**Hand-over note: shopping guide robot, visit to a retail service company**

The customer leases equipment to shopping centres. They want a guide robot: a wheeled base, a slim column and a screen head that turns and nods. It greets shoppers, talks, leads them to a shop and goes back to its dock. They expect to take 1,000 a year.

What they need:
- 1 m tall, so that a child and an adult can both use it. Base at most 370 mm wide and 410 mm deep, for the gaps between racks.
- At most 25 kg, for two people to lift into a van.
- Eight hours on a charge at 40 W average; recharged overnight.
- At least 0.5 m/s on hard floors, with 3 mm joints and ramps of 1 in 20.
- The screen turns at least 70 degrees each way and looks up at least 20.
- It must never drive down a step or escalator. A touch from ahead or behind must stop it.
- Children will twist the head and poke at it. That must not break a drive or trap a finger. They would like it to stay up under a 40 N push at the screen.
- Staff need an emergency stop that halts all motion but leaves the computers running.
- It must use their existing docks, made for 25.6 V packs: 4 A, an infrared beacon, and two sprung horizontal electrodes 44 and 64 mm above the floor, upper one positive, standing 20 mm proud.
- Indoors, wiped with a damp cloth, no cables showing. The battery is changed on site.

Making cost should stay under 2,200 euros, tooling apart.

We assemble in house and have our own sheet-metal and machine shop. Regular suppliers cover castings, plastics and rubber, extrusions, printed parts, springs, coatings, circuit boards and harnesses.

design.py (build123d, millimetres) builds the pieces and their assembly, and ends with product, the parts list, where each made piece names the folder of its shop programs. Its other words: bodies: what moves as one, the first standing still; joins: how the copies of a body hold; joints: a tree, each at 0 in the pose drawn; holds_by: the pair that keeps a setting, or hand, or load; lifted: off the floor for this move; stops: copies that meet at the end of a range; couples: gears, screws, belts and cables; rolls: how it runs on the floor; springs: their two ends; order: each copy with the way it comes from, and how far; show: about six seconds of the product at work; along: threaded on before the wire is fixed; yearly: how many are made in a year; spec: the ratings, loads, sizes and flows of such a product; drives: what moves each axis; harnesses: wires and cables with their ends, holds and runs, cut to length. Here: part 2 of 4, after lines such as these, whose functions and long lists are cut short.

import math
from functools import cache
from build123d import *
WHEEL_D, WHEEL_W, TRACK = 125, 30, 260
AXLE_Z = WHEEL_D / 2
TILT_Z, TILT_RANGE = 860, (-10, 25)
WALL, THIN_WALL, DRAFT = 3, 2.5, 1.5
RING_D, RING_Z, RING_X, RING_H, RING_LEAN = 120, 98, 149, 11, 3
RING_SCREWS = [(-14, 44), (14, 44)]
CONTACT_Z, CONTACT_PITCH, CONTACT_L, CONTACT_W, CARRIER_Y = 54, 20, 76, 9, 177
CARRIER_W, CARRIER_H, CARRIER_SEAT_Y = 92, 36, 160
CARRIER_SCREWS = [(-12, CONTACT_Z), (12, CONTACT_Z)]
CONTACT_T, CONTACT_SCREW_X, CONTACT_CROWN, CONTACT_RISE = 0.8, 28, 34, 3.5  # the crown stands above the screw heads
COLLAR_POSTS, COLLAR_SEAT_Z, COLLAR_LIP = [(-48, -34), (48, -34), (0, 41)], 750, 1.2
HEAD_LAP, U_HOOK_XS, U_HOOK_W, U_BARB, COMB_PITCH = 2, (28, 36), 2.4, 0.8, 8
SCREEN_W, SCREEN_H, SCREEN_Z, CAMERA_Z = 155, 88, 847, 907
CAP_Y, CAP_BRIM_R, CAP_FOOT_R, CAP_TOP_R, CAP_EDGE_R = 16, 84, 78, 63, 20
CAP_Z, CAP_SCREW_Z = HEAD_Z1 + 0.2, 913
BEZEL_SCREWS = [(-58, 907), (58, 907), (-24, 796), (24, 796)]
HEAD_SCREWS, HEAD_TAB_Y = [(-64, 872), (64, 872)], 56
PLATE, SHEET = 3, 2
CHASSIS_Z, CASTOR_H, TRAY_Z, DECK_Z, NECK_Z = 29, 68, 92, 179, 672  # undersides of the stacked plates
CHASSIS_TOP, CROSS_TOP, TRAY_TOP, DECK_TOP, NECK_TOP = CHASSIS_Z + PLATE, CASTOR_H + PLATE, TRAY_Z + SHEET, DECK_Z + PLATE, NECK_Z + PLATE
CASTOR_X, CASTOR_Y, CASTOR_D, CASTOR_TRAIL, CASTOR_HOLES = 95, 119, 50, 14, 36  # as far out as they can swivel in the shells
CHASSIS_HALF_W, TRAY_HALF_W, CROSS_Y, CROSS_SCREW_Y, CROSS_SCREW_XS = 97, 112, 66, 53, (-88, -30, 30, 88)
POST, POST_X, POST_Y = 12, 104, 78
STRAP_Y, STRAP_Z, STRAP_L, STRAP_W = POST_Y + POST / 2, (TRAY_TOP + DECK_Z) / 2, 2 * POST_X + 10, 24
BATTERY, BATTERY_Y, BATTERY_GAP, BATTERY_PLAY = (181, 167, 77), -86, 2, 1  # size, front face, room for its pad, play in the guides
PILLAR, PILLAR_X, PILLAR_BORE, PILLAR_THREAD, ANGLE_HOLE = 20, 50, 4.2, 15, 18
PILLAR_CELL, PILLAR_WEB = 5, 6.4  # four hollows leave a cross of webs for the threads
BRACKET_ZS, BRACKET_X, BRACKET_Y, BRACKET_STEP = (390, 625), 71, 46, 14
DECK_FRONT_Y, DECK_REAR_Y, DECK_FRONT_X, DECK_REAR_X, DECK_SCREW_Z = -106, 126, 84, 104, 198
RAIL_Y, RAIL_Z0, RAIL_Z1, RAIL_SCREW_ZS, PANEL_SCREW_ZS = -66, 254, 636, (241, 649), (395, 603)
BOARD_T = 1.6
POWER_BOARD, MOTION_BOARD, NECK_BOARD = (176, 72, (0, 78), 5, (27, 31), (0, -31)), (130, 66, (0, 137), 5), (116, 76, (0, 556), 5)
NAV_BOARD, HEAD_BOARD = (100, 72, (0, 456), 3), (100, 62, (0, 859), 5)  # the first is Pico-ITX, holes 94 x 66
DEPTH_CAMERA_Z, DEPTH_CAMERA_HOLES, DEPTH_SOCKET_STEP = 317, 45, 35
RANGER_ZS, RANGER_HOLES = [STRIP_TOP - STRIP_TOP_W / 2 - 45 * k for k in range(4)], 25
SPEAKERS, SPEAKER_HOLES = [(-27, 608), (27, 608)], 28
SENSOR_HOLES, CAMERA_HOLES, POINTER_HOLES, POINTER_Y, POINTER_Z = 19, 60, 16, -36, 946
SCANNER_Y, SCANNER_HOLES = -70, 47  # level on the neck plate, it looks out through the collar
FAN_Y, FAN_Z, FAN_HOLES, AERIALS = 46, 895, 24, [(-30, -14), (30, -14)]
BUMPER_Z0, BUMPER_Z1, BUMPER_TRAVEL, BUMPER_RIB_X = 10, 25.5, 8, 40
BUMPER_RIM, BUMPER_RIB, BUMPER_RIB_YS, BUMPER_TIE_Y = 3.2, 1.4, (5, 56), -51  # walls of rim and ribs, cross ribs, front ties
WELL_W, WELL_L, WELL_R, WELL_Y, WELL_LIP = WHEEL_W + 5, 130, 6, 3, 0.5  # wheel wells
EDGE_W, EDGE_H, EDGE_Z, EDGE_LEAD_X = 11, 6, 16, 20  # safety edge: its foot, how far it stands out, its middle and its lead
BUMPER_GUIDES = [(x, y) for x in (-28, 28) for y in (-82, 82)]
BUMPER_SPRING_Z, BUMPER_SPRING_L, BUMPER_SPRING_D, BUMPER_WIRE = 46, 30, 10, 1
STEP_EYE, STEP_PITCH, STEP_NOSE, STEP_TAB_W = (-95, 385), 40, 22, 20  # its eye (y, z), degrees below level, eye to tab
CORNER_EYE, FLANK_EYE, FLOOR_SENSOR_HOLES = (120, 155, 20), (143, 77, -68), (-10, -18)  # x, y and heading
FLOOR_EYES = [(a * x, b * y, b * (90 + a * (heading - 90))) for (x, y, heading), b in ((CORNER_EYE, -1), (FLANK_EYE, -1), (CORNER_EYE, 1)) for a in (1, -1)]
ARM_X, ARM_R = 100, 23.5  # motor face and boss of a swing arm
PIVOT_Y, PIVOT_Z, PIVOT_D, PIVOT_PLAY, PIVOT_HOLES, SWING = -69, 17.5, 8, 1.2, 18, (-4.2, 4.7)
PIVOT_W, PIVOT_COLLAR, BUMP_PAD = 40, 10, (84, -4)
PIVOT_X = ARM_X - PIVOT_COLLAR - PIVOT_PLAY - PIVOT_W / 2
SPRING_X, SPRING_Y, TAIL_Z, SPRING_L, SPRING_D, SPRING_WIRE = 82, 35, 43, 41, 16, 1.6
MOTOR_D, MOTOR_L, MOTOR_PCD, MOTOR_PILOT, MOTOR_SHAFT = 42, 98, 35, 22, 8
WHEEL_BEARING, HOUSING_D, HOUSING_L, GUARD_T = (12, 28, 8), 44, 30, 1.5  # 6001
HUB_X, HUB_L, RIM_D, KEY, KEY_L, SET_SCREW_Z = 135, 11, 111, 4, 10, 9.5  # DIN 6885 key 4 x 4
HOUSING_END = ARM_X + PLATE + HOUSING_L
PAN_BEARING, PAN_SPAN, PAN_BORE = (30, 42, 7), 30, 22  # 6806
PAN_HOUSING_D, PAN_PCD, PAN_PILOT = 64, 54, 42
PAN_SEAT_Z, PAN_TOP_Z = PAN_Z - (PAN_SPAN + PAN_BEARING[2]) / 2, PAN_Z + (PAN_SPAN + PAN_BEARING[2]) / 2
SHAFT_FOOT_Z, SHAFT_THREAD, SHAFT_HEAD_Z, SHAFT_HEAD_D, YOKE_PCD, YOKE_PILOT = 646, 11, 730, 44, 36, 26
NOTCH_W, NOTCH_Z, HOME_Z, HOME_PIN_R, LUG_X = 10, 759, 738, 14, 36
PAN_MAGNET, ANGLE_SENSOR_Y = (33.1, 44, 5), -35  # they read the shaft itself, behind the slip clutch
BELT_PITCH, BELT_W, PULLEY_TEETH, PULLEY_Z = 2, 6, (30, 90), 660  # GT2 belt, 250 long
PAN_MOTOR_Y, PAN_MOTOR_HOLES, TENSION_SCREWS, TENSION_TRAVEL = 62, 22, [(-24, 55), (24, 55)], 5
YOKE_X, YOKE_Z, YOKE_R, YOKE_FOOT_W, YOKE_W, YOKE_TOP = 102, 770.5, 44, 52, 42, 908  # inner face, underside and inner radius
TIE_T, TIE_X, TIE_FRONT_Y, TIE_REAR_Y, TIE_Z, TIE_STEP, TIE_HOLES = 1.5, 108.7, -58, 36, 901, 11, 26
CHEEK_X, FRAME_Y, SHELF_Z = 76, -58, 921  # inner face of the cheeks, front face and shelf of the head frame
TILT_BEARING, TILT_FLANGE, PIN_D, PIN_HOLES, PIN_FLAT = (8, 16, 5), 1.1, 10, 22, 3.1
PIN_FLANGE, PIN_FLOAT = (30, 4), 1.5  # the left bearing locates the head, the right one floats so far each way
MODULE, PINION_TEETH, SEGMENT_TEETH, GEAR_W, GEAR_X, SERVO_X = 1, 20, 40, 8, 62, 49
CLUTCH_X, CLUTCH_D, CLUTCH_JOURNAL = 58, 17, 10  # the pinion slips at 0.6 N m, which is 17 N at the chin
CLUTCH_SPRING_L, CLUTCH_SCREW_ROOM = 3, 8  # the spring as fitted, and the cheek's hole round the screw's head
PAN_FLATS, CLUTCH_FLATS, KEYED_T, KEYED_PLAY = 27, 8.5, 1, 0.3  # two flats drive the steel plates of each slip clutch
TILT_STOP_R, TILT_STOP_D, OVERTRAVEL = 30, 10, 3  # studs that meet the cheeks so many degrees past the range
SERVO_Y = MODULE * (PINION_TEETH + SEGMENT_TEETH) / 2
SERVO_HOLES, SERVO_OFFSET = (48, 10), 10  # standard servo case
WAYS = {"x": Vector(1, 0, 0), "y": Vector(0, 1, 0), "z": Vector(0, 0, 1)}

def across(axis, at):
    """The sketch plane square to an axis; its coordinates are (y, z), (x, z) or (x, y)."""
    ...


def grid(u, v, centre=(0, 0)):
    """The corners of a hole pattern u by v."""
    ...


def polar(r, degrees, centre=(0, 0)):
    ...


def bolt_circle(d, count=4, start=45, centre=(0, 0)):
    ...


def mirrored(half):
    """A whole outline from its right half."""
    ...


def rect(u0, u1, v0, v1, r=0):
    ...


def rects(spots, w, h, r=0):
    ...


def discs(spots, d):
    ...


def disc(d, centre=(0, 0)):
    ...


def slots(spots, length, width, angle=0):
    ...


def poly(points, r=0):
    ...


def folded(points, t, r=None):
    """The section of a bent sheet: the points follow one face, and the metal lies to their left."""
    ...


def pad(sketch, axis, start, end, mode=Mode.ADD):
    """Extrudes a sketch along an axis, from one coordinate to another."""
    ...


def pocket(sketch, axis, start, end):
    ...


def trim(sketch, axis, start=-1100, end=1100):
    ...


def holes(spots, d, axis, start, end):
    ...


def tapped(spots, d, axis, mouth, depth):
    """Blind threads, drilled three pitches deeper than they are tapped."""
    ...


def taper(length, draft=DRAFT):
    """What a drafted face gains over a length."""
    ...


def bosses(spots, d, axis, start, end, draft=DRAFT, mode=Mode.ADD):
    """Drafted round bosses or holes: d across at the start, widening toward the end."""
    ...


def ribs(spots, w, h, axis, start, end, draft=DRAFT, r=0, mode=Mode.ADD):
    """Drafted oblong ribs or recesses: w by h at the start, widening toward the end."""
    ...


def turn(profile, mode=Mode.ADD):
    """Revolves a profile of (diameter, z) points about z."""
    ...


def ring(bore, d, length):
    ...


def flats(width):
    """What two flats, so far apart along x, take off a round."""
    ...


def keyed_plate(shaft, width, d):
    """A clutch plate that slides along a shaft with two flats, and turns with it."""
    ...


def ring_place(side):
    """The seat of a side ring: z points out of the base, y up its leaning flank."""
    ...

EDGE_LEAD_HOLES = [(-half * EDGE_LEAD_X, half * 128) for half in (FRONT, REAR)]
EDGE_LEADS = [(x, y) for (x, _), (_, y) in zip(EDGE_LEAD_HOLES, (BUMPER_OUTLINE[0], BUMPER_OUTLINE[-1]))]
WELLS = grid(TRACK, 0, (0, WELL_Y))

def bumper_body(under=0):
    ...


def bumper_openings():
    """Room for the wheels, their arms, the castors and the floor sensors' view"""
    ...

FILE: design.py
def make_bumper():
    seat, root, tip = CROSS_Y + BUMPER_SPRING_L, BUMPER_Z1 - 1, BUMPER_Z0 + 2
    skirt = WELL_LIP + BUMPER_RIB
    with BuildPart() as room:  # ribs and the wheel wells' skirts carry a knock from the rim to the guides
        add(bumper_body(THIN_WALL))
        ribs([(x, 0) for x in (-BUMPER_RIB_X, 0, BUMPER_RIB_X)], BUMPER_RIB, 400, "z", tip, BUMPER_Z1, 0.6, mode=Mode.SUBTRACT)
        ribs([(0, y) for y in BUMPER_RIB_YS], 400, BUMPER_RIB, "z", tip, BUMPER_Z1, 0.6, mode=Mode.SUBTRACT)
        ribs(grid(TRACK + WELL_W, 0, (0, BUMPER_TIE_Y)), WELL_W, BUMPER_RIB, "z", tip, BUMPER_Z1, 0.6, mode=Mode.SUBTRACT)
        ribs(WELLS, WELL_W + 2 * skirt, WELL_L + 2 * skirt, "z", tip, BUMPER_Z1, 0.6, WELL_R + skirt, Mode.SUBTRACT)
        ribs(WELLS, WELL_W + 2 * WELL_LIP, WELL_L + 2 * WELL_LIP, "z", BUMPER_Z1 - THIN_WALL, BUMPER_Z0, 0.6, WELL_R + WELL_LIP)
    with BuildPart() as bumper:
        add(bumper_body())
        add(room.part, mode=Mode.SUBTRACT)
        pocket(bumper_openings(), "z", BUMPER_Z1 - 5, BUMPER_Z1)
        ribs(EDGE_LEADS, 5, 10, "z", EDGE_Z + 2, BUMPER_Z0 - 1, 5, mode=Mode.SUBTRACT)  # notches for the edges' leads
        ribs(BUMPER_GUIDES, 12.4, 12 + 2 * BUMPER_TRAVEL, "z", CHASSIS_Z - 0.3, root, r=5.9)  # glide rims
        ribs(BUMPER_GUIDES, 8.4, 8 + 2 * BUMPER_TRAVEL, "z", BUMPER_Z1 - THIN_WALL, CHASSIS_Z, 0.6, 4, Mode.SUBTRACT)
        ribs(grid(0, 2 * seat + 2.2), BUMPER_SPRING_D + 3, 2, "z", BUMPER_SPRING_Z + 6, root, 0.6)  # spring cradles
        ribs(grid(BUMPER_SPRING_D + 2.6, 2 * seat - 3), 1.8, 9, "z", BUMPER_SPRING_Z + 6, root, 0.6)
        ribs(grid(0, 2 * seat - 5), 1.6, 7, "z", BUMPER_SPRING_Z - BUMPER_SPRING_D / 2, root, 0.6)
    return bumper.part


def make_contact_carrier():
    studs = grid(2 * CONTACT_SCREW_X, CONTACT_PITCH, (0, CONTACT_Z))
    blades = [(s * (CONTACT_L - CONTACT_T) / 2, CONTACT_Z + s * CONTACT_PITCH / 2) for s in (1, -1)]
    with BuildPart() as carrier:
        ribs([(0, CONTACT_Z)], CARRIER_W, CARRIER_H, "y", CARRIER_Y, CARRIER_SEAT_Y + 0.5, 1, 4)
        ribs([(0, CONTACT_Z)], CARRIER_W - 4, CARRIER_H - 4, "y", CARRIER_Y - 2, CARRIER_SEAT_Y, 1, 2, Mode.SUBTRACT)
        bosses(CARRIER_SCREWS, 10.4, "y", CARRIER_SEAT_Y, CARRIER_Y - 1, 1)
        bosses(studs, 4.8, "y", CARRIER_Y - 7, CARRIER_Y - 1, 1)
        bosses(CARRIER_SCREWS, 6.6, "y", CARRIER_SEAT_Y + 2, CARRIER_Y + 1, 1, Mode.SUBTRACT)
        pocket(discs(CARRIER_SCREWS, 3.4) + discs(studs, 1.7) + rects(blades, 3, 7.4), "y", CARRIER_SEAT_Y, CARRIER_Y)
    return carrier.part


def make_charging_contact():
    half = CONTACT_L / 2
    crown = mirrored([(CONTACT_SCREW_X - 5, CONTACT_T), (CONTACT_CROWN / 2, CONTACT_T + CONTACT_RISE)])
    with BuildPart() as contact:  # its end is a 6.3 x 0.8 tab, DIN 46244
        pad(folded([(half, -13), (half, CONTACT_T), *crown, (3 - half, CONTACT_T)], CONTACT_T), "y", -CONTACT_W / 2, CONTACT_W / 2)
        pocket(rects(grid(0, 6.3 + 4, (half, 0)), 6, 4), "z", -14, 2)
        holes(grid(2 * CONTACT_SCREW_X, 0), 2.5, "z", 0, 1)
    return contact.part


# ======== Frame
def board_holes(board, middle=None):
    u, v = middle or board[2]
    return grid(board[0] - 2 * board[3], board[1] - 2 * board[3], (u, v)) + [(u + a, v + b) for a, b in board[4:]]


def cable_way(way, grow=0):
    w, h, r, middle = way
    return rects([middle], w + 2 * grow, h + 2 * grow, r + grow)


STANDOFF_HOLE, NUT_HOLE = 4.2, 5.4  # self-clinching standoffs and nuts M3, and nuts M4
PANEL_WAY, CHEEK_WAY = (74, 22, 10, (0, 505)), (22, 32, 6, (23.5, TILT_Z + 3))  # cable ways: width, height, corner radius, middle
POSTS, PILLARS, CASTORS = grid(2 * POST_X, 2 * POST_Y), grid(2 * PILLAR_X, 0), grid(2 * CASTOR_X, 2 * CASTOR_Y)
CROSS_SCREWS = [(x, y) for y in (-CROSS_SCREW_Y, CROSS_SCREW_Y) for x in CROSS_SCREW_XS]
PIVOT_SCREWS = [spot for s in (1, -1) for spot in grid(PIVOT_HOLES, 0, (s * PIVOT_X, PIVOT_Y))]
SPRING_POSTS = [(SPRING_X, SPRING_Y), (-SPRING_X, SPRING_Y)]
FLOOR_SENSOR_SCREWS = [polar(step, heading, (x, y)) for x, y, heading in FLOOR_EYES for step in FLOOR_SENSOR_HOLES]
ANGLE_SCREWS = grid(2 * PILLAR_X, PILLAR + 2 * ANGLE_HOLE)
RAIL_SENSOR_SCREWS = [*grid(0, DEPTH_CAMERA_HOLES, (0, DEPTH_CAMERA_Z)), *(spot for z in RANGER_ZS for spot in grid(RANGER_HOLES, 0, (0, z))),
                      *(spot for at in SPEAKERS for spot in grid(SPEAKER_HOLES, 0, at))]


def make_chassis_plate():
    side = [(CHASSIS_HALF_W, 8 - PIVOT_Y), (70, 8 - PIVOT_Y), (44, 100), (44, 118)]
    with BuildPart() as plate:
        pad(poly(mirrored([*((x, -y) for x, y in reversed(side)), *side[:-1], (44, 148)]), 5), "z", CHASSIS_Z, CHASSIS_TOP)
        pad(folded([(140, CHASSIS_Z), (CARRIER_SEAT_Y, CHASSIS_Z), (CARRIER_SEAT_Y, CONTACT_Z + 7)], PLATE), "x", -20, 20)
        holes(CARRIER_SCREWS, 3, "y", 150, CARRIER_SEAT_Y)
        pocket(discs([*CROSS_SCREWS, *PIVOT_SCREWS, *SPRING_POSTS], 4.5) + discs(BUMPER_GUIDES, NUT_HOLE), "z", CHASSIS_Z, CHASSIS_TOP)
        pocket(rects(grid(0, 2 * (CROSS_Y + BUMPER_SPRING_L) - 3), 18, 12 + 2 * BUMPER_TRAVEL, 1)
               + rects(EDGE_LEAD_HOLES[1:], 16, 12 + 2 * BUMPER_TRAVEL, 6), "z", CHASSIS_Z, CHASSIS_TOP)
    return plate.part


def make_cross_frame():
    reach, wing = CORNER_EYE[1] + 1, FLANK_EYE[0] + 1
    outline = [(CHASSIS_HALF_W, 30), (CHASSIS_HALF_W, POST_Y - 7), (124, POST_Y - 7), (wing, 84), (126, 143), (117, 147), (113, reach), (104, reach), (68, 144), (52, 94)]
    with BuildPart() as frame:
        pad(folded([(CROSS_SCREW_Y - 6, CHASSIS_TOP), (CROSS_Y, CHASSIS_TOP), (CROSS_Y, CASTOR_H), (reach, CASTOR_H)], PLATE), "x", -wing, wing)
        trim(poly(mirrored(outline), 1.5), "z")
        holes([(x, -y) for x, y in FLOOR_SENSOR_SCREWS if y < 0], 3, "z", CASTOR_H, CROSS_TOP)
        holes([spot for at in CASTORS for spot in grid(CASTOR_HOLES, CASTOR_HOLES, at)], 5.5, "z", CASTOR_H, CROSS_TOP)
        holes(POSTS, 6.6, "z", CASTOR_H, CROSS_TOP)
        holes(CROSS_SCREWS, NUT_HOLE, "z", CHASSIS_TOP, CHASSIS_TOP + PLATE)
        holes([(0, BUMPER_SPRING_Z)], NUT_HOLE, "y", CROSS_Y - PLATE, CROSS_Y)
    return frame.part


TRAY_WALL_X = BATTERY[0] / 2 + SHEET + BATTERY_PLAY


def make_battery_tray():
    wall_x, wall_y = TRAY_WALL_X, BATTERY_Y - SHEET - BATTERY_GAP
    with BuildPart() as tray:
        pad(poly(mirrored([(TRAY_HALF_W, -85), (TRAY_HALF_W, -66), (87, -66), (87, 66), (TRAY_HALF_W, 66), (TRAY_HALF_W, 86)]), 4), "z", TRAY_Z, TRAY_TOP)
        pad(folded([(-wall_x, TRAY_Z + 24), (-wall_x, TRAY_Z), (wall_x, TRAY_Z), (wall_x, TRAY_Z + 24)], SHEET), "y", -56, 56)
        pad(folded([(wall_y, DECK_Z - 7), (wall_y, TRAY_Z), (-70, TRAY_Z)], SHEET), "x", -68, 68)
        holes(POSTS, 6.6, "z", TRAY_Z, TRAY_TOP)
        holes(board_holes(MOTION_BOARD), STANDOFF_HOLE, "y", wall_y, BATTERY_Y)
    return tray.part


def make_spacer():
    return ring(POST - 5, POST, TRAY_Z - CROSS_TOP)


POST_THREAD = 16


def make_post():
    length = DECK_Z - TRAY_TOP
    with BuildPart() as post:
        pad(rects([(0, 0)], POST, POST), "z", 0, length)
        tapped([(0, 0)], 6, "z", 0, POST_THREAD)
        tapped([(0, 0)], 6, "z", length, -POST_THREAD)
        holes([(0, length / 2)], 4, "y", -POST, POST)
    return post.part


def make_battery_strap():
    with BuildPart() as strap:
        pad(rects([(0, 0)], STRAP_L, STRAP_W, 5), "z", 0, SHEET)
        holes(grid(2 * POST_X, 0), 4.5, "z", 0, SHEET)
    return strap.part


def foam_strip(gap):
    """A pad that the battery squeezes by a third."""
    with BuildPart() as strip:
        pad(rects([(0, 0)], 100, 16, 3), "z", 0, 1.5 * gap)
    return strip.part


def make_side_pad():
    return foam_strip(BATTERY_GAP)


def make_strap_pad():
    return foam_strip(STRAP_Y - BATTERY_Y - BATTERY[1])


RAIL_SECTION, RAIL_L, RAIL_RAMP = (DECK_Z - TRAY_TOP - BATTERY[2] - BATTERY_PLAY, 16), 130, 55


def make_battery_rail():
    t, w = RAIL_SECTION
    ramp = taper(t / 2, RAIL_RAMP)
    with BuildPart() as rail:  # the pack slides in under its ramp; only the pads at its two ends squeeze it
        pad(poly([(-t / 2, 0), (t / 2, 0), (t / 2, RAIL_L + ramp), (-t / 2, RAIL_L - ramp)]), "y", -w / 2, w / 2)
    return rail.part


def make_deck():
    flange = [(RING_X - taper(z - RING_Z, RING_LEAN), z) for z in (135, DECK_TOP)]
    with BuildPart() as deck:
        pad(poly(mirrored([(56, -88), (66, -98), (120, -98), (120, 118)]), 4), "z", DECK_Z, DECK_TOP)
        pad(folded(mirrored(flange), PLATE), "y", -22, 22)
        for side in (1, -1):
            x = side * DECK_FRONT_X
            pad(folded([(DECK_FRONT_Y, DECK_SCREW_Z + 8), (DECK_FRONT_Y, DECK_Z), (-90, DECK_Z)], PLATE), "x", x - 10, x + 10)
            x = side * DECK_REAR_X
            pad(folded([(110, DECK_Z), (DECK_REAR_Y, DECK_Z), (DECK_REAR_Y, DECK_SCREW_Z + 8)], PLATE), "x", x - 10, x + 10)
        holes(grid(2 * DECK_FRONT_X, 0, (0, DECK_SCREW_Z)), 4.5, "y", DECK_FRONT_Y, 0)
        holes(grid(2 * DECK_REAR_X, 0, (0, DECK_SCREW_Z)), NUT_HOLE, "y", 0, DECK_REAR_Y)
        with Locations(ring_place(1), ring_place(-1)), Locations(*RING_SCREWS):
            Hole(NUT_HOLE / 2, 2 * PLATE)
        pocket(discs(POSTS, 6.6) + discs(PILLARS, 5.5) + discs(ANGLE_SCREWS, NUT_HOLE) + discs(board_holes(POWER_BOARD), STANDOFF_HOLE), "z", DECK_Z, DECK_TOP)
    return deck.part


PILLAR_CELLS = grid(PILLAR_WEB + PILLAR_CELL, PILLAR_WEB + PILLAR_CELL)
BRACKET_SCREW_ZS = [z + step for z in BRACKET_ZS for step in (-BRACKET_STEP, BRACKET_STEP)]
# M4 threads that set the heights of angles, panel, rail and brackets: axis, side, height above the deck
PILLAR_TAPS = [(axis, side, z - DECK_TOP) for axis, side, zs in (("y", 1, (DECK_TOP + ANGLE_HOLE, *PANEL_SCREW_ZS)), ("y", -1, (DECK_TOP + ANGLE_HOLE, *RAIL_SCREW_ZS)),
                                                                 ("x", 1, BRACKET_SCREW_ZS), ("x", -1, BRACKET_SCREW_ZS)) for z in zs]


def make_pillar():
    length = NECK_Z - DECK_TOP
    with BuildPart() as pillar:
        pad(rects([(0, 0)], PILLAR, PILLAR) - rects(PILLAR_CELLS, PILLAR_CELL, PILLAR_CELL), "z", 0, length)
        Hole(PILLAR_BORE / 2)
        holes([(0, 0)], 5, "z", 0, PILLAR_THREAD)
        holes([(0, 0)], 5, "z", length, length - PILLAR_THREAD)
        for axis, side, z in PILLAR_TAPS:
            holes([(0, z)], 4, axis, 0, side * PILLAR / 2)
    return pillar.part


def make_shell_bracket():
    back, tip = PILLAR_X + PILLAR / 2, BRACKET_X + 7
    with BuildPart() as bracket:
        pad(folded([(tip, BRACKET_Y), (back, BRACKET_Y), (back, -BRACKET_Y), (tip, -BRACKET_Y)], SHEET), "z", -30, 30)
        trim(poly([(y, z) for z, y in mirrored([(21, -50), (21, 10), (7, 36), (7, 50)])]), "x")
        holes(grid(0, 2 * BRACKET_STEP, (BRACKET_X, 0)), 4.5, "y", -BRACKET_Y, 0)
        holes([(BRACKET_X, 0)], NUT_HOLE, "y", 0, BRACKET_Y)
        holes(grid(0, 2 * BRACKET_STEP), 4.5, "x", back, back + SHEET)
    return bracket.part


def make_column_panel():
    face = PILLAR / 2
    with BuildPart() as panel:
        pad(rect(-59, 59, PANEL_SCREW_ZS[0] - 8, PANEL_SCREW_ZS[1] + 8, 5), "y", face, face + SHEET)
        holes([(x, z) for x, _ in PILLARS for z in PANEL_SCREW_ZS], 4.5, "y", face, face + SHEET)
        holes(board_holes(NAV_BOARD) + board_holes(NECK_BOARD), STANDOFF_HOLE, "y", face, face + SHEET)
        pocket(cable_way(PANEL_WAY), "y", face, face + SHEET)
    return panel.part


STEP_SEAT = polar(STEP_NOSE, STEP_PITCH, STEP_EYE)
STEP_PLACE = Pos(0, *STEP_SEAT) * Rot(90 + STEP_PITCH, 0, 0)  # on the rail's tab; z is the line of sight


def make_sensor_rail():
    knee = STEP_SEAT[1] - (RAIL_Y - STEP_SEAT[0]) / math.tan(math.radians(STEP_PITCH))
    foot, low, high = -PILLAR / 2 - SHEET, RAIL_SCREW_ZS[0] - 8, RAIL_SCREW_ZS[1] + 8
    with BuildPart() as rail:
        pad(folded([(foot, high), (foot, RAIL_Z1), (RAIL_Y, RAIL_Z1), (RAIL_Y, RAIL_Z0), (foot, RAIL_Z0), (foot, low)], SHEET), "x", -58, 58)
        pocket(rect(28, 70, RAIL_Z0 + 14, 584, 6) + rect(-70, -28, RAIL_Z0 + 14, 584, 6), "y", RAIL_Y, RAIL_Y + SHEET)
        pocket(rect(-STEP_TAB_W / 2 - 2.5, STEP_TAB_W / 2 + 2.5, knee - 4, knee + 46, 1), "y", RAIL_Y, RAIL_Y + SHEET)
        pad(folded([polar(12, 90 + STEP_PITCH, STEP_SEAT), (RAIL_Y, knee), (RAIL_Y, knee - 8)], SHEET), "x", -STEP_TAB_W / 2, STEP_TAB_W / 2)
        with Locations(STEP_PLACE):
            Hole(12.3 / 2, 2 * SHEET)
        pocket(rect(-38, 38, -40, 0, 6), "z", low, high)
        holes([(x, z) for x, _ in PILLARS for z in RAIL_SCREW_ZS], 4.5, "y", foot, 0)
        pocket(discs(RAIL_SENSOR_SCREWS, 3.4) + rects([(0, DEPTH_CAMERA_Z + DEPTH_SOCKET_STEP), *((0, z) for z in RANGER_ZS), *SPEAKERS], 15, 11, 2),
               "y", RAIL_Y, RAIL_Y + SHEET)
    return rail.part


def bare_board(board):
    with BuildPart() as laminate:
        pad(rects([(0, 0)], *board[:2]), "z", 0, BOARD_T)
        holes(board_holes(board, (0, 0)), 3.2, "z", 0, BOARD_T)
    return laminate.part


def make_power_board():
    return bare_board(POWER_BOARD)


def make_motion_board():
    return bare_board(MOTION_BOARD)


def make_neck_board():
    return bare_board(NECK_BOARD)


# ======== Wheel drive
def make_swing_arm_left():
    outer, tail = ARM_X + PLATE, SPRING_Y + 10
    outline = [(PIVOT_Y - 8, PIVOT_Z - 8), (PIVOT_Y + 14, PIVOT_Z - 8), (8, AXLE_Z - 21), (19, TAIL_Z + 10), (tail + 3, TAIL_Z + 10), (tail + 3, TAIL_Z + 24),
               (12, AXLE_Z + 18), (-16, AXLE_Z + 15), (PIVOT_Y - 8, PIVOT_Z + 12)]
    with BuildPart() as arm:
        pad(poly(outline, 2) + disc(2 * ARM_R, (0, AXLE_Z)), "x", ARM_X, outer)
        pad(folded([(SPRING_X - 10, TAIL_Z), (outer, TAIL_Z), (outer, TAIL_Z + 14)], PLATE), "y", SPRING_Y - 10, tail)
        pocket(slots([(SPRING_X, SPRING_Y)], 14, 10, 90), "z", TAIL_Z, TAIL_Z + PLATE)
        pocket(disc(MOTOR_PILOT + 0.3, (0, AXLE_Z)) + discs(bolt_circle(MOTOR_PCD, centre=(0, AXLE_Z)), 4.5), "x", ARM_X, outer)
        holes([(PIVOT_Y, PIVOT_Z)], PIVOT_D, "x", ARM_X, outer)
    return arm.part


def make_swing_arm_right():
    with BuildPart() as arm:
        add(make_swing_arm_left())
        mirror(about=Plane.YZ, mode=Mode.REPLACE)
    return arm.part


def make_pivot_bracket():
    half, eye, ear = PIVOT_W / 2, CHASSIS_Z - PIVOT_Z, 8.5
    with BuildPart() as bracket:
        pad(folded([(-half, eye + ear), (-half, 0), (half, 0), (half, eye + ear)], PLATE), "y", -ear, ear)
        trim(rect(-ear, ear, -10, eye + ear, 5), "x")
        holes([(0, eye)], PIVOT_D + 2, "x", -half, half)
        holes(grid(PIVOT_HOLES, 0), NUT_HOLE, "z", 0, PLATE)
    return bracket.part


# Turned pieces: (diameter, z) along the outside, and along the bore
CLIP_GROOVE, PIVOT_GROOVE = (6, 0.8), PIVOT_COLLAR + PIVOT_W + 2 * PIVOT_PLAY  # DIN 6799 size 6
PIVOT_PIN = [(PIVOT_D - 0.8, 0.3 - PLATE), (PIVOT_D - 0.03, 0.7 - PLATE), (PIVOT_D - 0.03, 0), (16, 0), (16, PIVOT_COLLAR), (PIVOT_D - 0.05, PIVOT_COLLAR),
             (PIVOT_D - 0.05, PIVOT_GROOVE + 2.5), (PIVOT_D - 1, PIVOT_GROOVE + 3)]
SPRING_SEAT = TAIL_Z + PLATE + SPRING_L - CHASSIS_TOP
SPRING_POST = [(7.4, 0), (8, 0.3), (8, SPRING_SEAT - 22), (11.4, SPRING_SEAT - 18), (11.4, SPRING_SEAT), (17.6, SPRING_SEAT), (17.6, SPRING_SEAT + 3)]
AXLE_SEAT, AXLE_END = HOUSING_END - 2 * WHEEL_BEARING[2] - ARM_X, HUB_X + HUB_L - 0.5 - ARM_X
AXLE = [(19.6, 3.5), (19.6, 15), (16, 15), (16, AXLE_SEAT), (WHEEL_BEARING[0], AXLE_SEAT), (WHEEL_BEARING[0], AXLE_END - 0.5), (WHEEL_BEARING[0] - 1, AXLE_END)]
AXLE_BORE_DEPTH, AXLE_THREAD, KEY_Z, KEY_HOLE = 12, 10, HUB_X - ARM_X + HUB_L / 2, 5.5
WHEEL_HOUSING = [(HOUSING_D, 0), (HOUSING_D, HOUSING_L - 0.5), (HOUSING_D - 1, HOUSING_L)]
WHEEL_HOUSING_BORE = [(24, 0), (24, HOUSING_L - 2 * WHEEL_BEARING[2]), (WHEEL_BEARING[1], HOUSING_L - 2 * WHEEL_BEARING[2]),
                      (WHEEL_BEARING[1], HOUSING_L - 0.4), (WHEEL_BEARING[1] + 0.8, HOUSING_L)]
GUIDE_L = CHASSIS_Z - BUMPER_Z1 + THIN_WALL
BUMPER_GUIDE = [(14.6, -1.5), (14.6, 0), (8, 0), (8, GUIDE_L - 0.3), (7.4, GUIDE_L)]


def turned(outside, bore=None):
    """Revolves an outside profile round its bore, or solid."""
    return turn([*outside, *reversed(bore or [(0, outside[0][1]), (0, outside[-1][1])])])


def clip_groove(z):
    return pocket(disc(12) - disc(CLIP_GROOVE[0]), "z", z, z + CLIP_GROOVE[1])


def make_pivot_pin():
    with BuildPart() as pin:
        turned(PIVOT_PIN)
        clip_groove(PIVOT_GROOVE)
        tapped([(0, 0)], 5, "z", PIVOT_PIN[0][1], AXLE_THREAD)
    return pin.part


def make_spring_post():
    with BuildPart() as post:
        turned(SPRING_POST)
        tapped([(0, 0)], 4, "z", 0, 9)
    return post.part


def make_axle():
    with BuildPart() as axle:
        turned(AXLE)
        holes([(0, 0)], MOTOR_SHAFT, "z", 0, AXLE[0][1] + AXLE_BORE_DEPTH)
        holes([(0, SET_SCREW_Z)], 4, "x", 0, 12)
        tapped([(0, 0)], 5, "z", AXLE_END, -AXLE_THREAD)
        pocket(slots([(0, KEY_Z + KEY_L / 2)], 2 * KEY_L, KEY, 90), "x", WHEEL_BEARING[0] / 2 - 2.5, 8)
    return axle.part


def make_wheel_housing():
    with BuildPart() as housing:
        turned(WHEEL_HOUSING, WHEEL_HOUSING_BORE)
        holes(bolt_circle(MOTOR_PCD), 4.3, "z", 0, HOUSING_L)
        holes([(0, SET_SCREW_Z - PLATE)], KEY_HOLE, "x", 0, HOUSING_D)  # the axle's set screw goes in here, once the bearings locate the axle
    return housing.part


def make_hair_guard():
    with BuildPart() as guard:
        add(ring(21, HOUSING_D, GUARD_T))
        holes(bolt_circle(MOTOR_PCD), 4.5, "z", 0, GUARD_T)
    return guard.part


def make_bumper_guide():
    with BuildPart() as guide:
        turned(BUMPER_GUIDE)
        Hole(4.3 / 2)
    return guide.part


RIM = [(RIM_D - 1, -WHEEL_W / 2), (RIM_D, -3), (RIM_D + 2.4, 0), (RIM_D, 3), (RIM_D - 1, WHEEL_W / 2)]  # its ridge keys the tread
HUB_FOOT = HUB_X - TRACK / 2
HUB_TOP, KEYWAY_R = HUB_FOOT + HUB_L, WHEEL_BEARING[0] / 2 + 1.8
WEB_Z, INSERT_HOLES, INSERT_HOLE = 11.5, bolt_circle(30, 6, 30), 5
HUB_INSERT = [(22, HUB_FOOT), (22, WEB_Z - 1), (39, WEB_Z - 1), (39, WEB_Z + 1), (22, WEB_Z + 1), (22, HUB_TOP)]


def make_hub_insert():
    with BuildPart() as insert:  # the key bears on steel; the wheel is moulded round the flange and through its holes
        turned(HUB_INSERT)
        Hole(WHEEL_BEARING[0] / 2)
        holes(INSERT_HOLES, INSERT_HOLE, "z", HUB_FOOT, HUB_TOP)
        pocket(rect(0, KEYWAY_R, -KEY / 2, KEY / 2), "z", HUB_FOOT, HUB_TOP)
    return insert.part


def make_wheel_hub():
    (boss_d, _), (flange_d, _), web, top = HUB_INSERT[0], HUB_INSERT[2], WEB_Z - 1.5, WEB_Z + 1.5
    with BuildPart() as hub:
        turn([*RIM, (RIM_D - 6.4, WHEEL_W / 2), (RIM_D - 6.6, top), (flange_d + 6, top), (flange_d + 2, WEB_Z + 3), (boss_d, WEB_Z + 3), (boss_d, WEB_Z - 3),
              (flange_d + 2, WEB_Z - 3), (flange_d + 6, web), (RIM_D - 6.6, web), (RIM_D - 5.8, -WHEEL_W / 2)])
        with BuildPart(mode=Mode.PRIVATE) as spoke:
            ribs([(36, 0)], 34, 1.8, "z", 2, web + 1, 1)
            trim(poly([(18, web + 1), (18, WEB_Z - 3), (23, WEB_Z - 3), (30, 3), (54, 3), (54, web + 1)]), "y")
        with PolarLocations(0, 8, 22.5):
            add(spoke.part)
        pocket(disc(flange_d) - discs(INSERT_HOLES, INSERT_HOLE), "z", WEB_Z - 1, WEB_Z + 1)
    return hub.part


def make_tyre():
    half = WHEEL_W / 2
    with BuildPart() as tyre:
        with BuildSketch(Plane.XZ) as section:
            with BuildLine():
                seat = Polyline((AXLE_Z - 1.5, -half), *((d / 2, z) for d, z in RIM), (AXLE_Z - 1.5, half))
                ThreePointArc(seat @ 0, (AXLE_Z, 0), seat @ 1)
            make_face()
            fillet(section.vertices().group_by(Axis.X)[-1], 3)
        revolve(axis=Axis.Z)
    return tyre.part


def make_wheel_spring():
    return ring(SPRING_D - 2 * SPRING_WIRE, SPRING_D, SPRING_L)  # the tube that its coils fill


def make_bumper_spring():
    return ring(BUMPER_SPRING_D - 2 * BUMPER_WIRE, BUMPER_SPRING_D, BUMPER_SPRING_L)  # the tube that its coils fill


# ======== Neck
PAN_HOUSING = [(PAN_PILOT - 0.8, NECK_Z + 0.5), (PAN_PILOT, NECK_Z + 0.9), (PAN_PILOT, NECK_TOP), (PAN_HOUSING_D, NECK_TOP),
               (PAN_HOUSING_D, PAN_TOP_Z - 0.5), (PAN_HOUSING_D - 1, PAN_TOP_Z)]
PAN_HOUSING_BORE = [(38, NECK_Z + 0.5), (38, PAN_SEAT_Z), (PAN_BEARING[1], PAN_SEAT_Z), (PAN_BEARING[1], PAN_TOP_Z - 0.5), (PAN_BEARING[1] + 1, PAN_TOP_Z)]
PAN_SHAFT = [(PAN_BEARING[0] - 2.4, SHAFT_FOOT_Z), (PAN_BEARING[0], SHAFT_FOOT_Z + 1.2), (PAN_BEARING[0], PAN_TOP_Z), (33, PAN_TOP_Z), (33, SHAFT_HEAD_Z),
             (SHAFT_HEAD_D, SHAFT_HEAD_Z), (SHAFT_HEAD_D, YOKE_Z), (YOKE_PILOT, YOKE_Z), (YOKE_PILOT, YOKE_Z + 1.6), (YOKE_PILOT - 0.8, YOKE_Z + 2)]
CLUTCH_TOP, SLEEVE_BORE, SLEEVE_L = PULLEY_Z + BELT_W + 3 + KEYED_T, PAN_BEARING[0] + 0.1, PAN_SPAN - PAN_BEARING[2]
PAN_CLUTCH_D, PAN_FLATS_TOP = 42, CLUTCH_TOP + 1
THRUST_COLLAR = [(PAN_CLUTCH_D, CLUTCH_TOP), (PAN_CLUTCH_D, CLUTCH_TOP + 1), (33.4, CLUTCH_TOP + 1), (33.4, PAN_SEAT_Z)]
INNER_SLEEVE, OUTER_SLEEVE = (SLEEVE_BORE, 33.4), (38, PAN_BEARING[1] - 0.1)
COLLAR_POST_D, COLLAR_POST_THREAD, HOUSING_THREAD, HOME_HOLE = 8, 9, 10, 4.03
SCANNER_SCREWS, ANGLE_SENSOR_SCREWS = grid(SCANNER_HOLES, 0, (0, SCANNER_Y)), grid(SENSOR_HOLES, 0, (0, ANGLE_SENSOR_Y))


def make_neck_plate():
    with BuildPart() as plate:
        pad(poly(mirrored([(30, SCANNER_Y - 9), (62, -44), (62, 22), (22, 80)]), 8), "z", NECK_Z, NECK_TOP)
        pocket(disc(PAN_PILOT + 0.3) + discs([*bolt_circle(PAN_PCD), *PILLARS], 5.5) + discs(COLLAR_POSTS, 4.5), "z", NECK_Z, NECK_TOP)
        pocket(rects([(0, PAN_MOTOR_Y)], 31, 26, 6) + slots(TENSION_SCREWS, 4.5 + TENSION_TRAVEL, 4.5, 90), "z", NECK_Z, NECK_TOP)
        holes(SCANNER_SCREWS, STANDOFF_HOLE, "z", NECK_Z, NECK_TOP)
    return plate.part


def make_motor_plate():
    z = NECK_TOP
    with BuildPart() as plate:  # slides on the neck plate to tension the belt
        pad(poly(mirrored([(31, PAN_MOTOR_Y - 14), (31, PAN_MOTOR_Y), (18, PAN_MOTOR_Y + 17)]), 3), "z", z, z + SHEET)
        pocket(disc(12.3, (0, PAN_MOTOR_Y)) + discs(grid(PAN_MOTOR_HOLES, 0, (0, PAN_MOTOR_Y)), 3.4) + discs(TENSION_SCREWS, NUT_HOLE), "z", z, z + SHEET)
    return plate.part


def make_pan_housing():
    with BuildPart() as housing:
        turned(PAN_HOUSING, PAN_HOUSING_BORE)
        tapped(bolt_circle(PAN_PCD), 5, "z", NECK_TOP, HOUSING_THREAD)
        tapped(bolt_circle(PAN_PCD), 4, "z", PAN_TOP_Z, -HOUSING_THREAD)
    return housing.part

def make_pan_shaft():
    with BuildPart() as shaft:  # its foot has the M30 x 1.5 thread of a KM6 nut
        turned(PAN_SHAFT, [(PAN_BORE, SHAFT_FOOT_Z), (PAN_BORE, PAN_SHAFT[-1][1])])
        tapped(bolt_circle(YOKE_PCD), 4, "z", YOKE_Z, -HOUSING_THREAD)
        pocket(rect(-NOTCH_W / 2, NOTCH_W / 2, 0, SHAFT_HEAD_D), "z", NOTCH_Z, YOKE_Z + 2)  # the harness leaves here
        holes([(0, HOME_Z)], HOME_HOLE, "y", -SHAFT_HEAD_D, 0)
        pocket(flats(PAN_FLATS), "z", SHAFT_FOOT_Z, PAN_FLATS_TOP)
    return shaft.part


def make_pressure_washer():
    return keyed_plate(PAN_BEARING[0], PAN_FLATS, PAN_CLUTCH_D)


def make_inner_sleeve():
    return ring(*INNER_SLEEVE, SLEEVE_L)


def make_outer_sleeve():
    return ring(*OUTER_SLEEVE, SLEEVE_L)


def make_thrust_collar():
    with BuildPart() as collar:
        turned(THRUST_COLLAR, [(SLEEVE_BORE, CLUTCH_TOP), (SLEEVE_BORE, PAN_SEAT_Z)])
    return collar.part


def make_stop_plate():
    z = PAN_TOP_Z
    with BuildPart() as plate:  # holds the bearings down, and carries the stop lugs and the angle sensor
        pad(poly(mirrored([(24, ANGLE_SENSOR_Y - 6), (24, 8), (LUG_X + 9, 8), (LUG_X + 9, 30)])), "z", z, z + PLATE)
        for side in (1, -1):
            pad(folded([(1.5, HOME_Z + 6), (1.5, z), (10, z)], PLATE), "x", side * (LUG_X - 10), side * (LUG_X + 9))
        pocket(disc(38) + discs(bolt_circle(PAN_PCD), 4.5), "z", z, z + PLATE)
        holes(ANGLE_SENSOR_SCREWS, 3, "z", z, z + PLATE)
    return plate.part


def make_collar_post():
    length = COLLAR_SEAT_Z - NECK_TOP
    with BuildPart() as post:
        pad(disc(COLLAR_POST_D), "z", 0, length)
        tapped([(0, 0)], 4, "z", 0, COLLAR_POST_THREAD)
        tapped([(0, 0)], 4, "z", length, -COLLAR_POST_THREAD)
    return post.part


TILT_STOP, TILT_STOP_L, TILT_STOP_THREAD = (0, TILT_Z - TILT_STOP_R), YOKE_X - CHEEK_X + 1, 11


def make_tilt_stop():
    with BuildPart() as stud:
        pad(disc(TILT_STOP_D), "z", 0, TILT_STOP_L)
        tapped([(0, 0)], 5, "z", 0, TILT_STOP_THREAD)
    return stud.part


def make_yoke():
    outer = YOKE_X + PLATE
    foot = [(YOKE_PCD / 2, YOKE_FOOT_W / 2), (U_HOOK_XS[0] - 2, YOKE_W / 2), (outer + 1, YOKE_W / 2)]
    fork = disc(PIN_D + 0.2, (0, TILT_Z)) + poly(mirrored([(PIN_D / 2 + 0.1, TILT_Z), (PIN_D / 2 + 0.1, YOKE_TOP - 2), (PIN_D / 2 + 1.5, YOKE_TOP)]))
    with BuildPart() as yoke:  # the head is lowered into its forks, and rests there on its pins until they are screwed fast
        pad(folded([(-outer, YOKE_TOP), (-outer, YOKE_Z), (outer, YOKE_Z), (outer, YOKE_TOP)], PLATE, YOKE_R), "y", -YOKE_FOOT_W / 2, YOKE_FOOT_W / 2)
        trim(poly(mirrored([*((x, -y) for x, y in foot), *reversed(foot)])), "z")
        holes([TILT_STOP], 5.3, "x", -outer, outer)
        pocket(disc(YOKE_PILOT + 0.3) + discs(bolt_circle(YOKE_PCD), 4.3), "z", YOKE_Z, YOKE_Z + PLATE)
        pocket(fork + discs(grid(PIN_HOLES, 0, (0, TILT_Z)), 4.3) + discs(grid(TIE_HOLES, 0, (0, TIE_Z)), 3.4), "x", -outer, outer)
    return yoke.part


def make_frame_tie():
    back, half = YOKE_X - TIE_T, TIE_STEP + 4
    with BuildPart() as tie:
        pad(folded([(TIE_X + 4.6, TIE_REAR_Y), (back, TIE_REAR_Y), (back, TIE_FRONT_Y), (TIE_X + 3.9, TIE_FRONT_Y)], TIE_T), "z", -half, half)
        trim(poly([(y, z) for z, y in mirrored([(half, -60), (half, 18), (7, 30), (7, 40)])]), "x")  # the driver passes the narrow rear tab
        holes(grid(0, 2 * TIE_STEP, (TIE_X, 0)), 3.2, "y", TIE_FRONT_Y, 0)
        holes([(TIE_X, 0)], STANDOFF_HOLE, "y", 0, TIE_REAR_Y)
        holes(grid(TIE_HOLES, 0), STANDOFF_HOLE, "x", back, YOKE_X)
    return tie.part


# ======== Head
PIN_SHOULDER, PIN_GROOVE = YOKE_X - CHEEK_X - PLATE - TILT_FLANGE - PIN_FLOAT, YOKE_X - GEAR_X
PIN_FLAT_Z, FELT_BORE = PIN_SHOULDER + PIN_FLOAT + TILT_BEARING[2], PIN_D - 0.3
TILT_PIN = [(PIN_D - 1, -2.5), (PIN_D, -2), (PIN_D, 0), (PIN_FLANGE[0] - 2, 0), (PIN_FLANGE[0], 1), PIN_FLANGE, (PIN_D, PIN_FLANGE[1]), (PIN_D, PIN_SHOULDER),
            (TILT_BEARING[0] - 0.03, PIN_SHOULDER), (TILT_BEARING[0] - 0.03, PIN_GROOVE + 2.3), (TILT_BEARING[0] - 1, PIN_GROOVE + 2.8)]
SEGMENT_L, CLUTCH_L = PIN_GROOVE - PIN_FLAT_Z - 0.15, GEAR_X + GEAR_W + KEYED_T + CLUTCH_SPRING_L - CLUTCH_X
CLUTCH_HUB = [(CLUTCH_D, 0), (CLUTCH_D, GEAR_X - CLUTCH_X - 1), (CLUTCH_JOURNAL, GEAR_X - CLUTCH_X - 1), (CLUTCH_JOURNAL, CLUTCH_L - 0.4), (CLUTCH_JOURNAL - 0.8, CLUTCH_L)]
SERVO_SCREWS = grid(SERVO_HOLES[1], SERVO_HOLES[0], (SERVO_Y, TILT_Z + SERVO_OFFSET))
CLUTCH_FLATS_Z, CLUTCH_PLATE_D = CLUTCH_L - CLUTCH_SPRING_L - KEYED_T - 0.5, 15
TILT_SEAT = TILT_BEARING[1] - 0.03
FAN_SCREWS = grid(FAN_HOLES, FAN_HOLES, (0, FAN_Z))[::3]


def make_tilt_pin():
    with BuildPart() as pin:
        turned(TILT_PIN)
        clip_groove(PIN_GROOVE)
        pocket(rect(PIN_FLAT, 6, -6, 6) + rect(-6, -PIN_FLAT, -6, 6), "z", PIN_FLAT_Z, TILT_PIN[-1][1])
        holes(grid(0, PIN_HOLES), 4, "z", 0, PIN_FLANGE[1])
    return pin.part


def stop_notch():
    """The notch of a cheek (y, z), whose flanks meet the tilt stop."""
    flanks = [(TILT_RANGE[0] - OVERTRAVEL - 90, -90), (TILT_RANGE[1] + OVERTRAVEL - 90, 90)]
    down, up = ([polar(TILT_STOP_D / 2, angle + aside, polar(TILT_STOP_R + step, angle, (0, TILT_Z))) for step in (-5.5, 20)] for angle, aside in flanks)
    return poly([*down, *reversed(up)], 2)


def make_head_frame():
    outer, top, back = CHEEK_X + PLATE, SHELF_Z + PLATE, FRAME_Y + PLATE
    tab_x, tab_z = HEAD_SCREWS[1]
    with BuildPart() as frame:
        pad(folded([(6 - tab_x, HEAD_TAB_Y), (-outer, HEAD_TAB_Y), (-outer, FRAME_Y), (outer, FRAME_Y), (outer, HEAD_TAB_Y), (tab_x - 6, HEAD_TAB_Y)], PLATE), "z", 800, top)
        trim(poly([(-60, 816), (-40, 816), (42, 834), (46, tab_z - 8), (60, tab_z - 8), (60, tab_z + 8), (46, tab_z + 8), (42, 901),
                   (CAP_Y + 8, CAP_SCREW_Z + 5), (CAP_Y - 8, CAP_SCREW_Z + 5), (-16, 896), (-60, 896)]), "x")
        pad(poly(mirrored([(31, 790), (68, 816), (68, 913)]), 3), "y", FRAME_Y, back)
        pad(folded([(FAN_Y - 10, top), (FRAME_Y, top), (FRAME_Y, 900)], PLATE), "x", -40, 40)  # shelf
        pad(folded([(FAN_Y, FAN_Z - 18), (FAN_Y, top), (0, top)], PLATE), "x", -18, 18)
        holes([(0, TILT_Z)], TILT_SEAT, "x", -outer, outer)
        pocket(stop_notch(), "x", -outer, outer)
        holes([(CAP_Y, CAP_SCREW_Z)], 3, "x", -outer, outer)
        holes(SERVO_SCREWS, STANDOFF_HOLE, "x", CHEEK_X, outer)
        holes([(SERVO_Y, TILT_Z)], CLUTCH_SCREW_ROOM, "x", CHEEK_X, outer)
        pocket(cable_way(CHEEK_WAY), "x", -CHEEK_X, -outer)
        pocket(discs(BEZEL_SCREWS + grid(CAMERA_HOLES, 0, (0, CAMERA_Z)), 3.4) + discs(board_holes(HEAD_BOARD), STANDOFF_HOLE)
               + rects([(0, CAMERA_Z)], 13, 9, 2) + rects([(0, 812)], 26, 11, 2), "y", FRAME_Y, back)
        pocket(discs(HEAD_SCREWS + FAN_SCREWS, 3) + disc(25, (0, FAN_Z)), "y", FAN_Y - PLATE, HEAD_TAB_Y)
        pocket(discs(grid(POINTER_HOLES, 0, (0, POINTER_Y)), 3.4) + discs(AERIALS, 6), "z", SHELF_Z, top)
    return frame.part


def gear_outline(teeth, first, count):
    """Involute teeth, 20 degrees, with 0.07 of backlash each; the first stands at an angle. Fewer than all make a sector."""
    pitch, pressure = MODULE * teeth / 2, math.radians(20)
    base, root, tip = pitch * math.cos(pressure), pitch - 1.25 * MODULE, pitch + MODULE

    def half_width(r):
        slope = math.acos(min(base / r, 1))
        return math.degrees((math.pi * MODULE / 2 - 0.07) / 2 / pitch + math.tan(pressure) - pressure - math.tan(slope) + slope)

    with BuildSketch() as sketch:
        with BuildLine():
            feet = []
            for middle in (first + 360 / teeth * k for k in range(count)):
                flanks = [[polar(r, middle + way * half_width(r)) for r in (root, max(base, root + 0.2), pitch, tip)] for way in (-1, 1)]
                for flank in flanks:
                    Line(*flank[:2])
                    ThreePointArc(*flank[1:])
                    feet.append(flank[0])
                Line(flanks[0][-1], flanks[1][-1])
            for a, b in zip(feet[1::2], feet[2::2]):
                Line(a, b)
            Polyline(feet[-1], *([] if count == teeth else [(-1, 6), (-1, -6)]), feet[0])
        make_face()
    return sketch.sketch


SERVO_SPLINE = [polar(2.95 - 0.3 * (k % 2), 7.2 * k) for k in range(50)]  # 25-tooth servo spline


def make_clutch_hub():
    with BuildPart() as hub:  # its length sets the wave spring that pinches the pinion
        turned(CLUTCH_HUB)
        pocket(poly(SERVO_SPLINE), "z", 0, CLUTCH_L)
        pocket(flats(CLUTCH_FLATS), "z", CLUTCH_FLATS_Z, CLUTCH_L)
    return hub.part


def make_clutch_plate():
    return keyed_plate(CLUTCH_JOURNAL, CLUTCH_FLATS, CLUTCH_PLATE_D)


def make_pinion():
    with BuildPart() as pinion:
        pad(gear_outline(PINION_TEETH, 180 / PINION_TEETH, PINION_TEETH), "z", 0, GEAR_W)
        bosses([(0, 0)], CLUTCH_JOURNAL + 0.05, "z", GEAR_W, 0, 0.55, Mode.SUBTRACT)
    return pinion.part


def make_gear_segment():
    with BuildPart() as segment:
        pad(gear_outline(SEGMENT_TEETH, -45, 10) + disc(13), "z", 0, GEAR_W)
        turned([(12.8, GEAR_W), (12.6, SEGMENT_L - 1), (10.4, SEGMENT_L)])
        hollow = (disc(33) - disc(14)) & poly([(0, 0), polar(24, -42), (24, 0), polar(24, 33)])
        extrude(across("z", GEAR_W) * hollow, 4 - GEAR_W, taper=1, mode=Mode.SUBTRACT)
        seat = disc(TILT_BEARING[0] + 0.04) & rects([(0, 0)], 12, 2 * PIN_FLAT + 0.04)
        pocket(seat, "z", 0, SEGMENT_L)  # the flats bear over the whole hub
    return segment.part


def make_felt_washer():
    return ring(FELT_BORE, 22, 4)


# ======== Bought parts
HEADS = {"ISO4762": {3: (5.5, 3, 2.5), 4: (7, 4, 3), 5: (8.5, 5, 4), 6: (10, 6, 5)},  # head diameter, height and key
         "ISO7380": {3: (5.7, 1.65, 2), 4: (7.6, 2.2, 2.5), 5: (9.5, 2.75, 3)}, "TAPPING": {2.2: (4.2, 1.8, 2.2), 2.9: (5.5, 2.4, 3)}}
# Plug families: pitch, width beyond the pitches, thickness, depth in the socket
PLUGS = {"JST XH": (2.5, 2.3, 5.7, 5), "JST PH": (2, 1.8, 4.5, 4.5), "JST GH": (1.25, 1.2, 4.2, 3), "JST VH": (3.96, 0, 8.5, 7),
         "XT60": (0, 15.5, 8.2, 8), "USB-C": (0, 8.4, 2.6, 6.5)}
X, Y, Z = WAYS.values()
# Sockets of the bought units: plug, mouth, way out, row
SOCKETS = {
    "Drive motor": {"lead": ("JST XH 10", (28, 0, -72), X, Z)},
    "Battery": {"lead": ("XT60", (-62, BATTERY[1], 64), Y, X), "gauge": ("JST PH 4", (66, BATTERY[1], 64), Y, X)},
    "Floor sensor": {"lead": ("JST PH 3", (-27, 0, 9), Z, X)},
    "Angle sensor": {"lead": ("JST PH 3", (-8, 7.3, 7), -X, Z)},
    "Step sensor": {"lead": ("JST PH 4", (0, 0, -16), -Z, X)},
    "Dock receiver": {"lead": ("JST PH 5", (0, 0, 27), Z, X)},
    "Sonar": {"lead": ("JST PH 4", (0, 0, 27), Z, X)},
    "Ranger": {"lead": ("JST PH 4", (0, 0, -3), -Z, X)},
    "Speaker": {"lead": ("JST PH 2", (0, 0, -3), -Z, X)},
    "Depth camera": {"lead": ("USB-C", (0, DEPTH_SOCKET_STEP, 0), -Z, X)},
    "Stop button": {"lead": ("JST XH 4", (0, 0, -32), -Z, X)},
    "Power switch": {"lead": ("JST VH 2", (0, 0, -30), -Z, X)},
    "Pan motor": {"lead": ("JST PH 6", (19, 0, -60), X, Y)},
    "Servo": {"lead": ("JST PH 3", (10, 0, -32), -Z, X)},
    "Display": {"lead": ("JST GH 14", (0, 812 - SCREEN_Z, -9), -Z, X)},
    "Camera": {"lead": ("JST GH 4", (0, 0, -3), -Z, X)},
    "Scanner": {"lead": ("JST GH 5", (22, 11, 8), X, Y)},
    "Pointer": {"lead": ("JST GH 6", (15, 0, 8), X, Y)},
    "Navigation computer": {"main": ("JST XH 4", (16, 29, 8.6), Z, X), "link": ("JST PH 3", (-20, 29, 7.6), Z, X), "depth": ("USB-C", (0, -36, 3.6), -Y, X),
                            "scanner": ("JST GH 5", (-7, 29, 6), Z, X)},
    "Head computer": {"main": ("JST PH 8", (42, 0, 7.6), Z, Y), "display": ("JST GH 14", (0, -25, 6), Z, X), "camera": ("JST GH 4", (0, 25, 6), Z, X),
                      "pointer": ("JST GH 6", (-30, 25, 6), Z, X), "fan": ("JST GH 2", (-15, 25, 6), Z, X)},
}
AERIAL_SOCKETS = [(26, -14), (-26, -14)]


def add_sockets(unit):
    for plug, mouth, out, row in SOCKETS[unit].values():
        family, _, pins = plug.rpartition(" ") if plug.startswith("JST") else (plug, "", 0)
        pitch, more, thickness, depth = PLUGS[family]
        width, plane = pitch * int(pins) + more, Plane(mouth, row, out)
        extrude(plane * rects([(0, 0)], width + 1.8, thickness + 1.8), -depth - 2.5)
        extrude(plane * rects([(0, 0)], width + 0.3, thickness + 0.3), -depth, mode=Mode.SUBTRACT)


@cache
def make_screw(name):
    kind, size = name.split()
    d, length = (float(v) for v in size.lstrip("M").split("x"))
    with BuildPart() as screw:
        if kind == "ISO4026":
            turned([(0.78 * d, -length), (d, 0.12 * d - length), (d, 0)])
            height, key, sink = 0, d / 2, d / 2
        else:
            head, height, key = HEADS[kind][d]
            tip = [(0.2 * d, -length), (d, 0.8 * d - length)] if kind == "TAPPING" else [(0.78 * d, -length), (d, 0.12 * d - length)]
            crown = {"ISO4762": [(1, 0.9), (0.9, 1)], "ISO7380": [(1, 0.15), (0.9, 0.4), (0.45, 1)], "TAPPING": [(1, 0.55), (0.66, 1)]}[kind]
            turned([*tip, (d, 0), (head, 0), *((head * a, height * b) for a, b in crown)])
            sink = 0.55 * height
        drive = rects([(0, 0)], key, 0.7) + rects([(0, 0)], 0.7, key) if kind == "TAPPING" else poly(bolt_circle(key / math.cos(math.pi / 6), 6, 0))
        pocket(drive, "z", height, height - sink)
    return screw.part


def make_standoff(length):
    return ring(3, STANDOFF_HOLE, length)


def make_insert():
    with BuildPart() as insert:
        pad(disc(5) - disc(4), "z", -6, 0)
    return insert.part


def make_clinch_nut(d, shank, body, height):
    with BuildPart() as nut:
        turned([(shank, -0.9), (shank, 0), (body, 0), (body, height)])
        Hole(d / 2)
    return nut.part


def make_castor_nut():
    with BuildPart() as nut:
        turned([(8, 0), (9.2, 0.5), (9.2, 4.2), (8, 4.7), (7.5, 4.7), (6.4, 6.2)])
        trim(poly(bolt_circle(8.01 / math.cos(math.pi / 6), 6, 0)), "z")
        Hole(2.5)
    return nut.part


def make_grommet(way, t):
    way = (*way[:3], (0, 0))
    with BuildPart() as grommet:
        pad(cable_way(way, 1.5) - cable_way(way, -1), "z", -1, t + 1)
        pocket(cable_way(way, 2) - cable_way(way), "z", 0, t)
    return grommet.part


def make_e_clip():
    with BuildPart() as clip:
        add(ring(CLIP_GROOVE[0], 12, 0.7))
        pocket(poly([(0, -2.5), (7, -3), (7, 3), (0, 2.5)]), "z", 0, 1)
    return clip.part


def make_inner_ring(bearing):
    bore, outside, width = bearing
    return ring(bore, bore + 0.32 * (outside - bore), width)


def make_outer_ring(bearing, flange=0):
    bore, outside, width = bearing
    with BuildPart() as outer:
        add(ring(bore + 0.32 * (outside - bore) + 0.2, outside, width))
        if flange:
            add(ring(outside - 1, outside + 2, flange))
    return outer.part


def make_rubber_pad():
    with BuildPart() as foot:
        turned([(8.4, -3), (10, 0)])
    return foot.part


def make_pivot_bush():
    with BuildPart() as bush:
        turned([(15, -1), (15, 0), (PIVOT_D + 2, 0), (PIVOT_D + 2, PLATE)])
        Hole(PIVOT_D / 2)
    return bush.part


def make_key():
    with BuildPart() as key:
        pad(slots([(0, 0)], KEY_L, KEY, 90), "x", 0, KEY)
    return key.part


def make_drive_motor():
    with BuildPart() as motor:  # encoder, brake, motor, gearhead
        turned([(MOTOR_D - 4, -MOTOR_L), (MOTOR_D - 4, -90), (MOTOR_D, -90), (MOTOR_D, -77), (MOTOR_D - 1, -76.5), (MOTOR_D, -76), (MOTOR_D, -37),
                (MOTOR_D - 1, -36.5), (MOTOR_D, -36), (MOTOR_D, 0), (MOTOR_PILOT, 0), (MOTOR_PILOT, 2)])
        holes([(0, 0)], MOTOR_SHAFT + 0.06, "z", -12, 2)
        holes(bolt_circle(MOTOR_PCD), 4, "z", -9, 0)
        add_sockets("Drive motor")
    return motor.part


def make_motor_shaft(d, length):
    with BuildPart() as shaft:
        turned([(d, -12), (d, length - 0.4), (d - 0.8, length)])
        pocket(rect(d / 2 - 0.5, d, -d, d), "z", 5, length)
    return shaft.part


def make_castor_plate():
    with BuildPart() as plate:
        pad(rects([(0, 0)], CASTOR_HOLES + 11, CASTOR_HOLES + 11, 5), "z", CASTOR_H - 2.5, CASTOR_H)
        turned([(12, CASTOR_H - 15), (12, CASTOR_H - 13.1), (8, CASTOR_H - 13.1), (8, CASTOR_H - 7), (34, CASTOR_H - 7), (36, CASTOR_H - 2.5)])
        holes(grid(CASTOR_HOLES, CASTOR_HOLES), 5.5, "z", 0, CASTOR_H)
    return plate.part


def make_castor_fork():
    axle, crown = (CASTOR_TRAIL, CASTOR_D / 2), CASTOR_H - 13
    with BuildPart() as fork:
        pad(poly([(-12, crown + 2), (CASTOR_TRAIL - 5, axle[1] - 6), (CASTOR_TRAIL + 7, axle[1] - 6), (15, crown + 2)], 2), "x", -12.5, 12.5)
        pocket(rect(-10.3, 10.3, 0, crown), "y", -30, 40)
        pad(disc(34), "z", crown, CASTOR_H - 7)
        pad(disc(6, axle), "x", -12, 12)
        holes([(0, 0)], 8.1, "z", crown, CASTOR_H)
    return fork.part


def make_castor_wheel():
    with BuildPart() as wheel:
        Cylinder(CASTOR_D / 2, 20)
        fillet(wheel.edges().filter_by(GeomType.CIRCLE), 5)
        for side in (1, -1):
            pocket(disc(34) - disc(14), "z", side * 7, side * 10)
        Hole(3.05)
    return wheel.part


def make_battery():
    with BuildPart() as battery:
        pad(rect(-BATTERY[0] / 2, BATTERY[0] / 2, 0, BATTERY[2], 5), "y", 0, BATTERY[1])
        fillet(battery.faces().filter_by(Axis.Y).edges(), 4.5)
        pad(rect(-42, 42, BATTERY[1] - 10, BATTERY[1] + 32, 9) - rect(-37, 37, BATTERY[1] - 5, BATTERY[1] + 27, 4), "z", 8, 22)  # pull handle
        add_sockets("Battery")
        x, y, z = SOCKETS["Battery"]["lead"][1]
        pad(discs(grid(7.2, 0, (x, z)), 3.5), "y", y - 9, y - 0.5)
    return battery.part


def make_angle():
    with BuildPart() as angle:
        pad(poly([(0, 0), (28, 0), (28, 4), (4, 28), (0, 28)]), "x", -10, 10)
        pocket(rect(PLATE, 30, PLATE, 30), "x", -7.5, 7.5)
        holes([(0, ANGLE_HOLE)], 4.5, "z", 0, PLATE)
        holes([(0, ANGLE_HOLE)], 4.5, "y", 0, PLATE)
    return angle.part
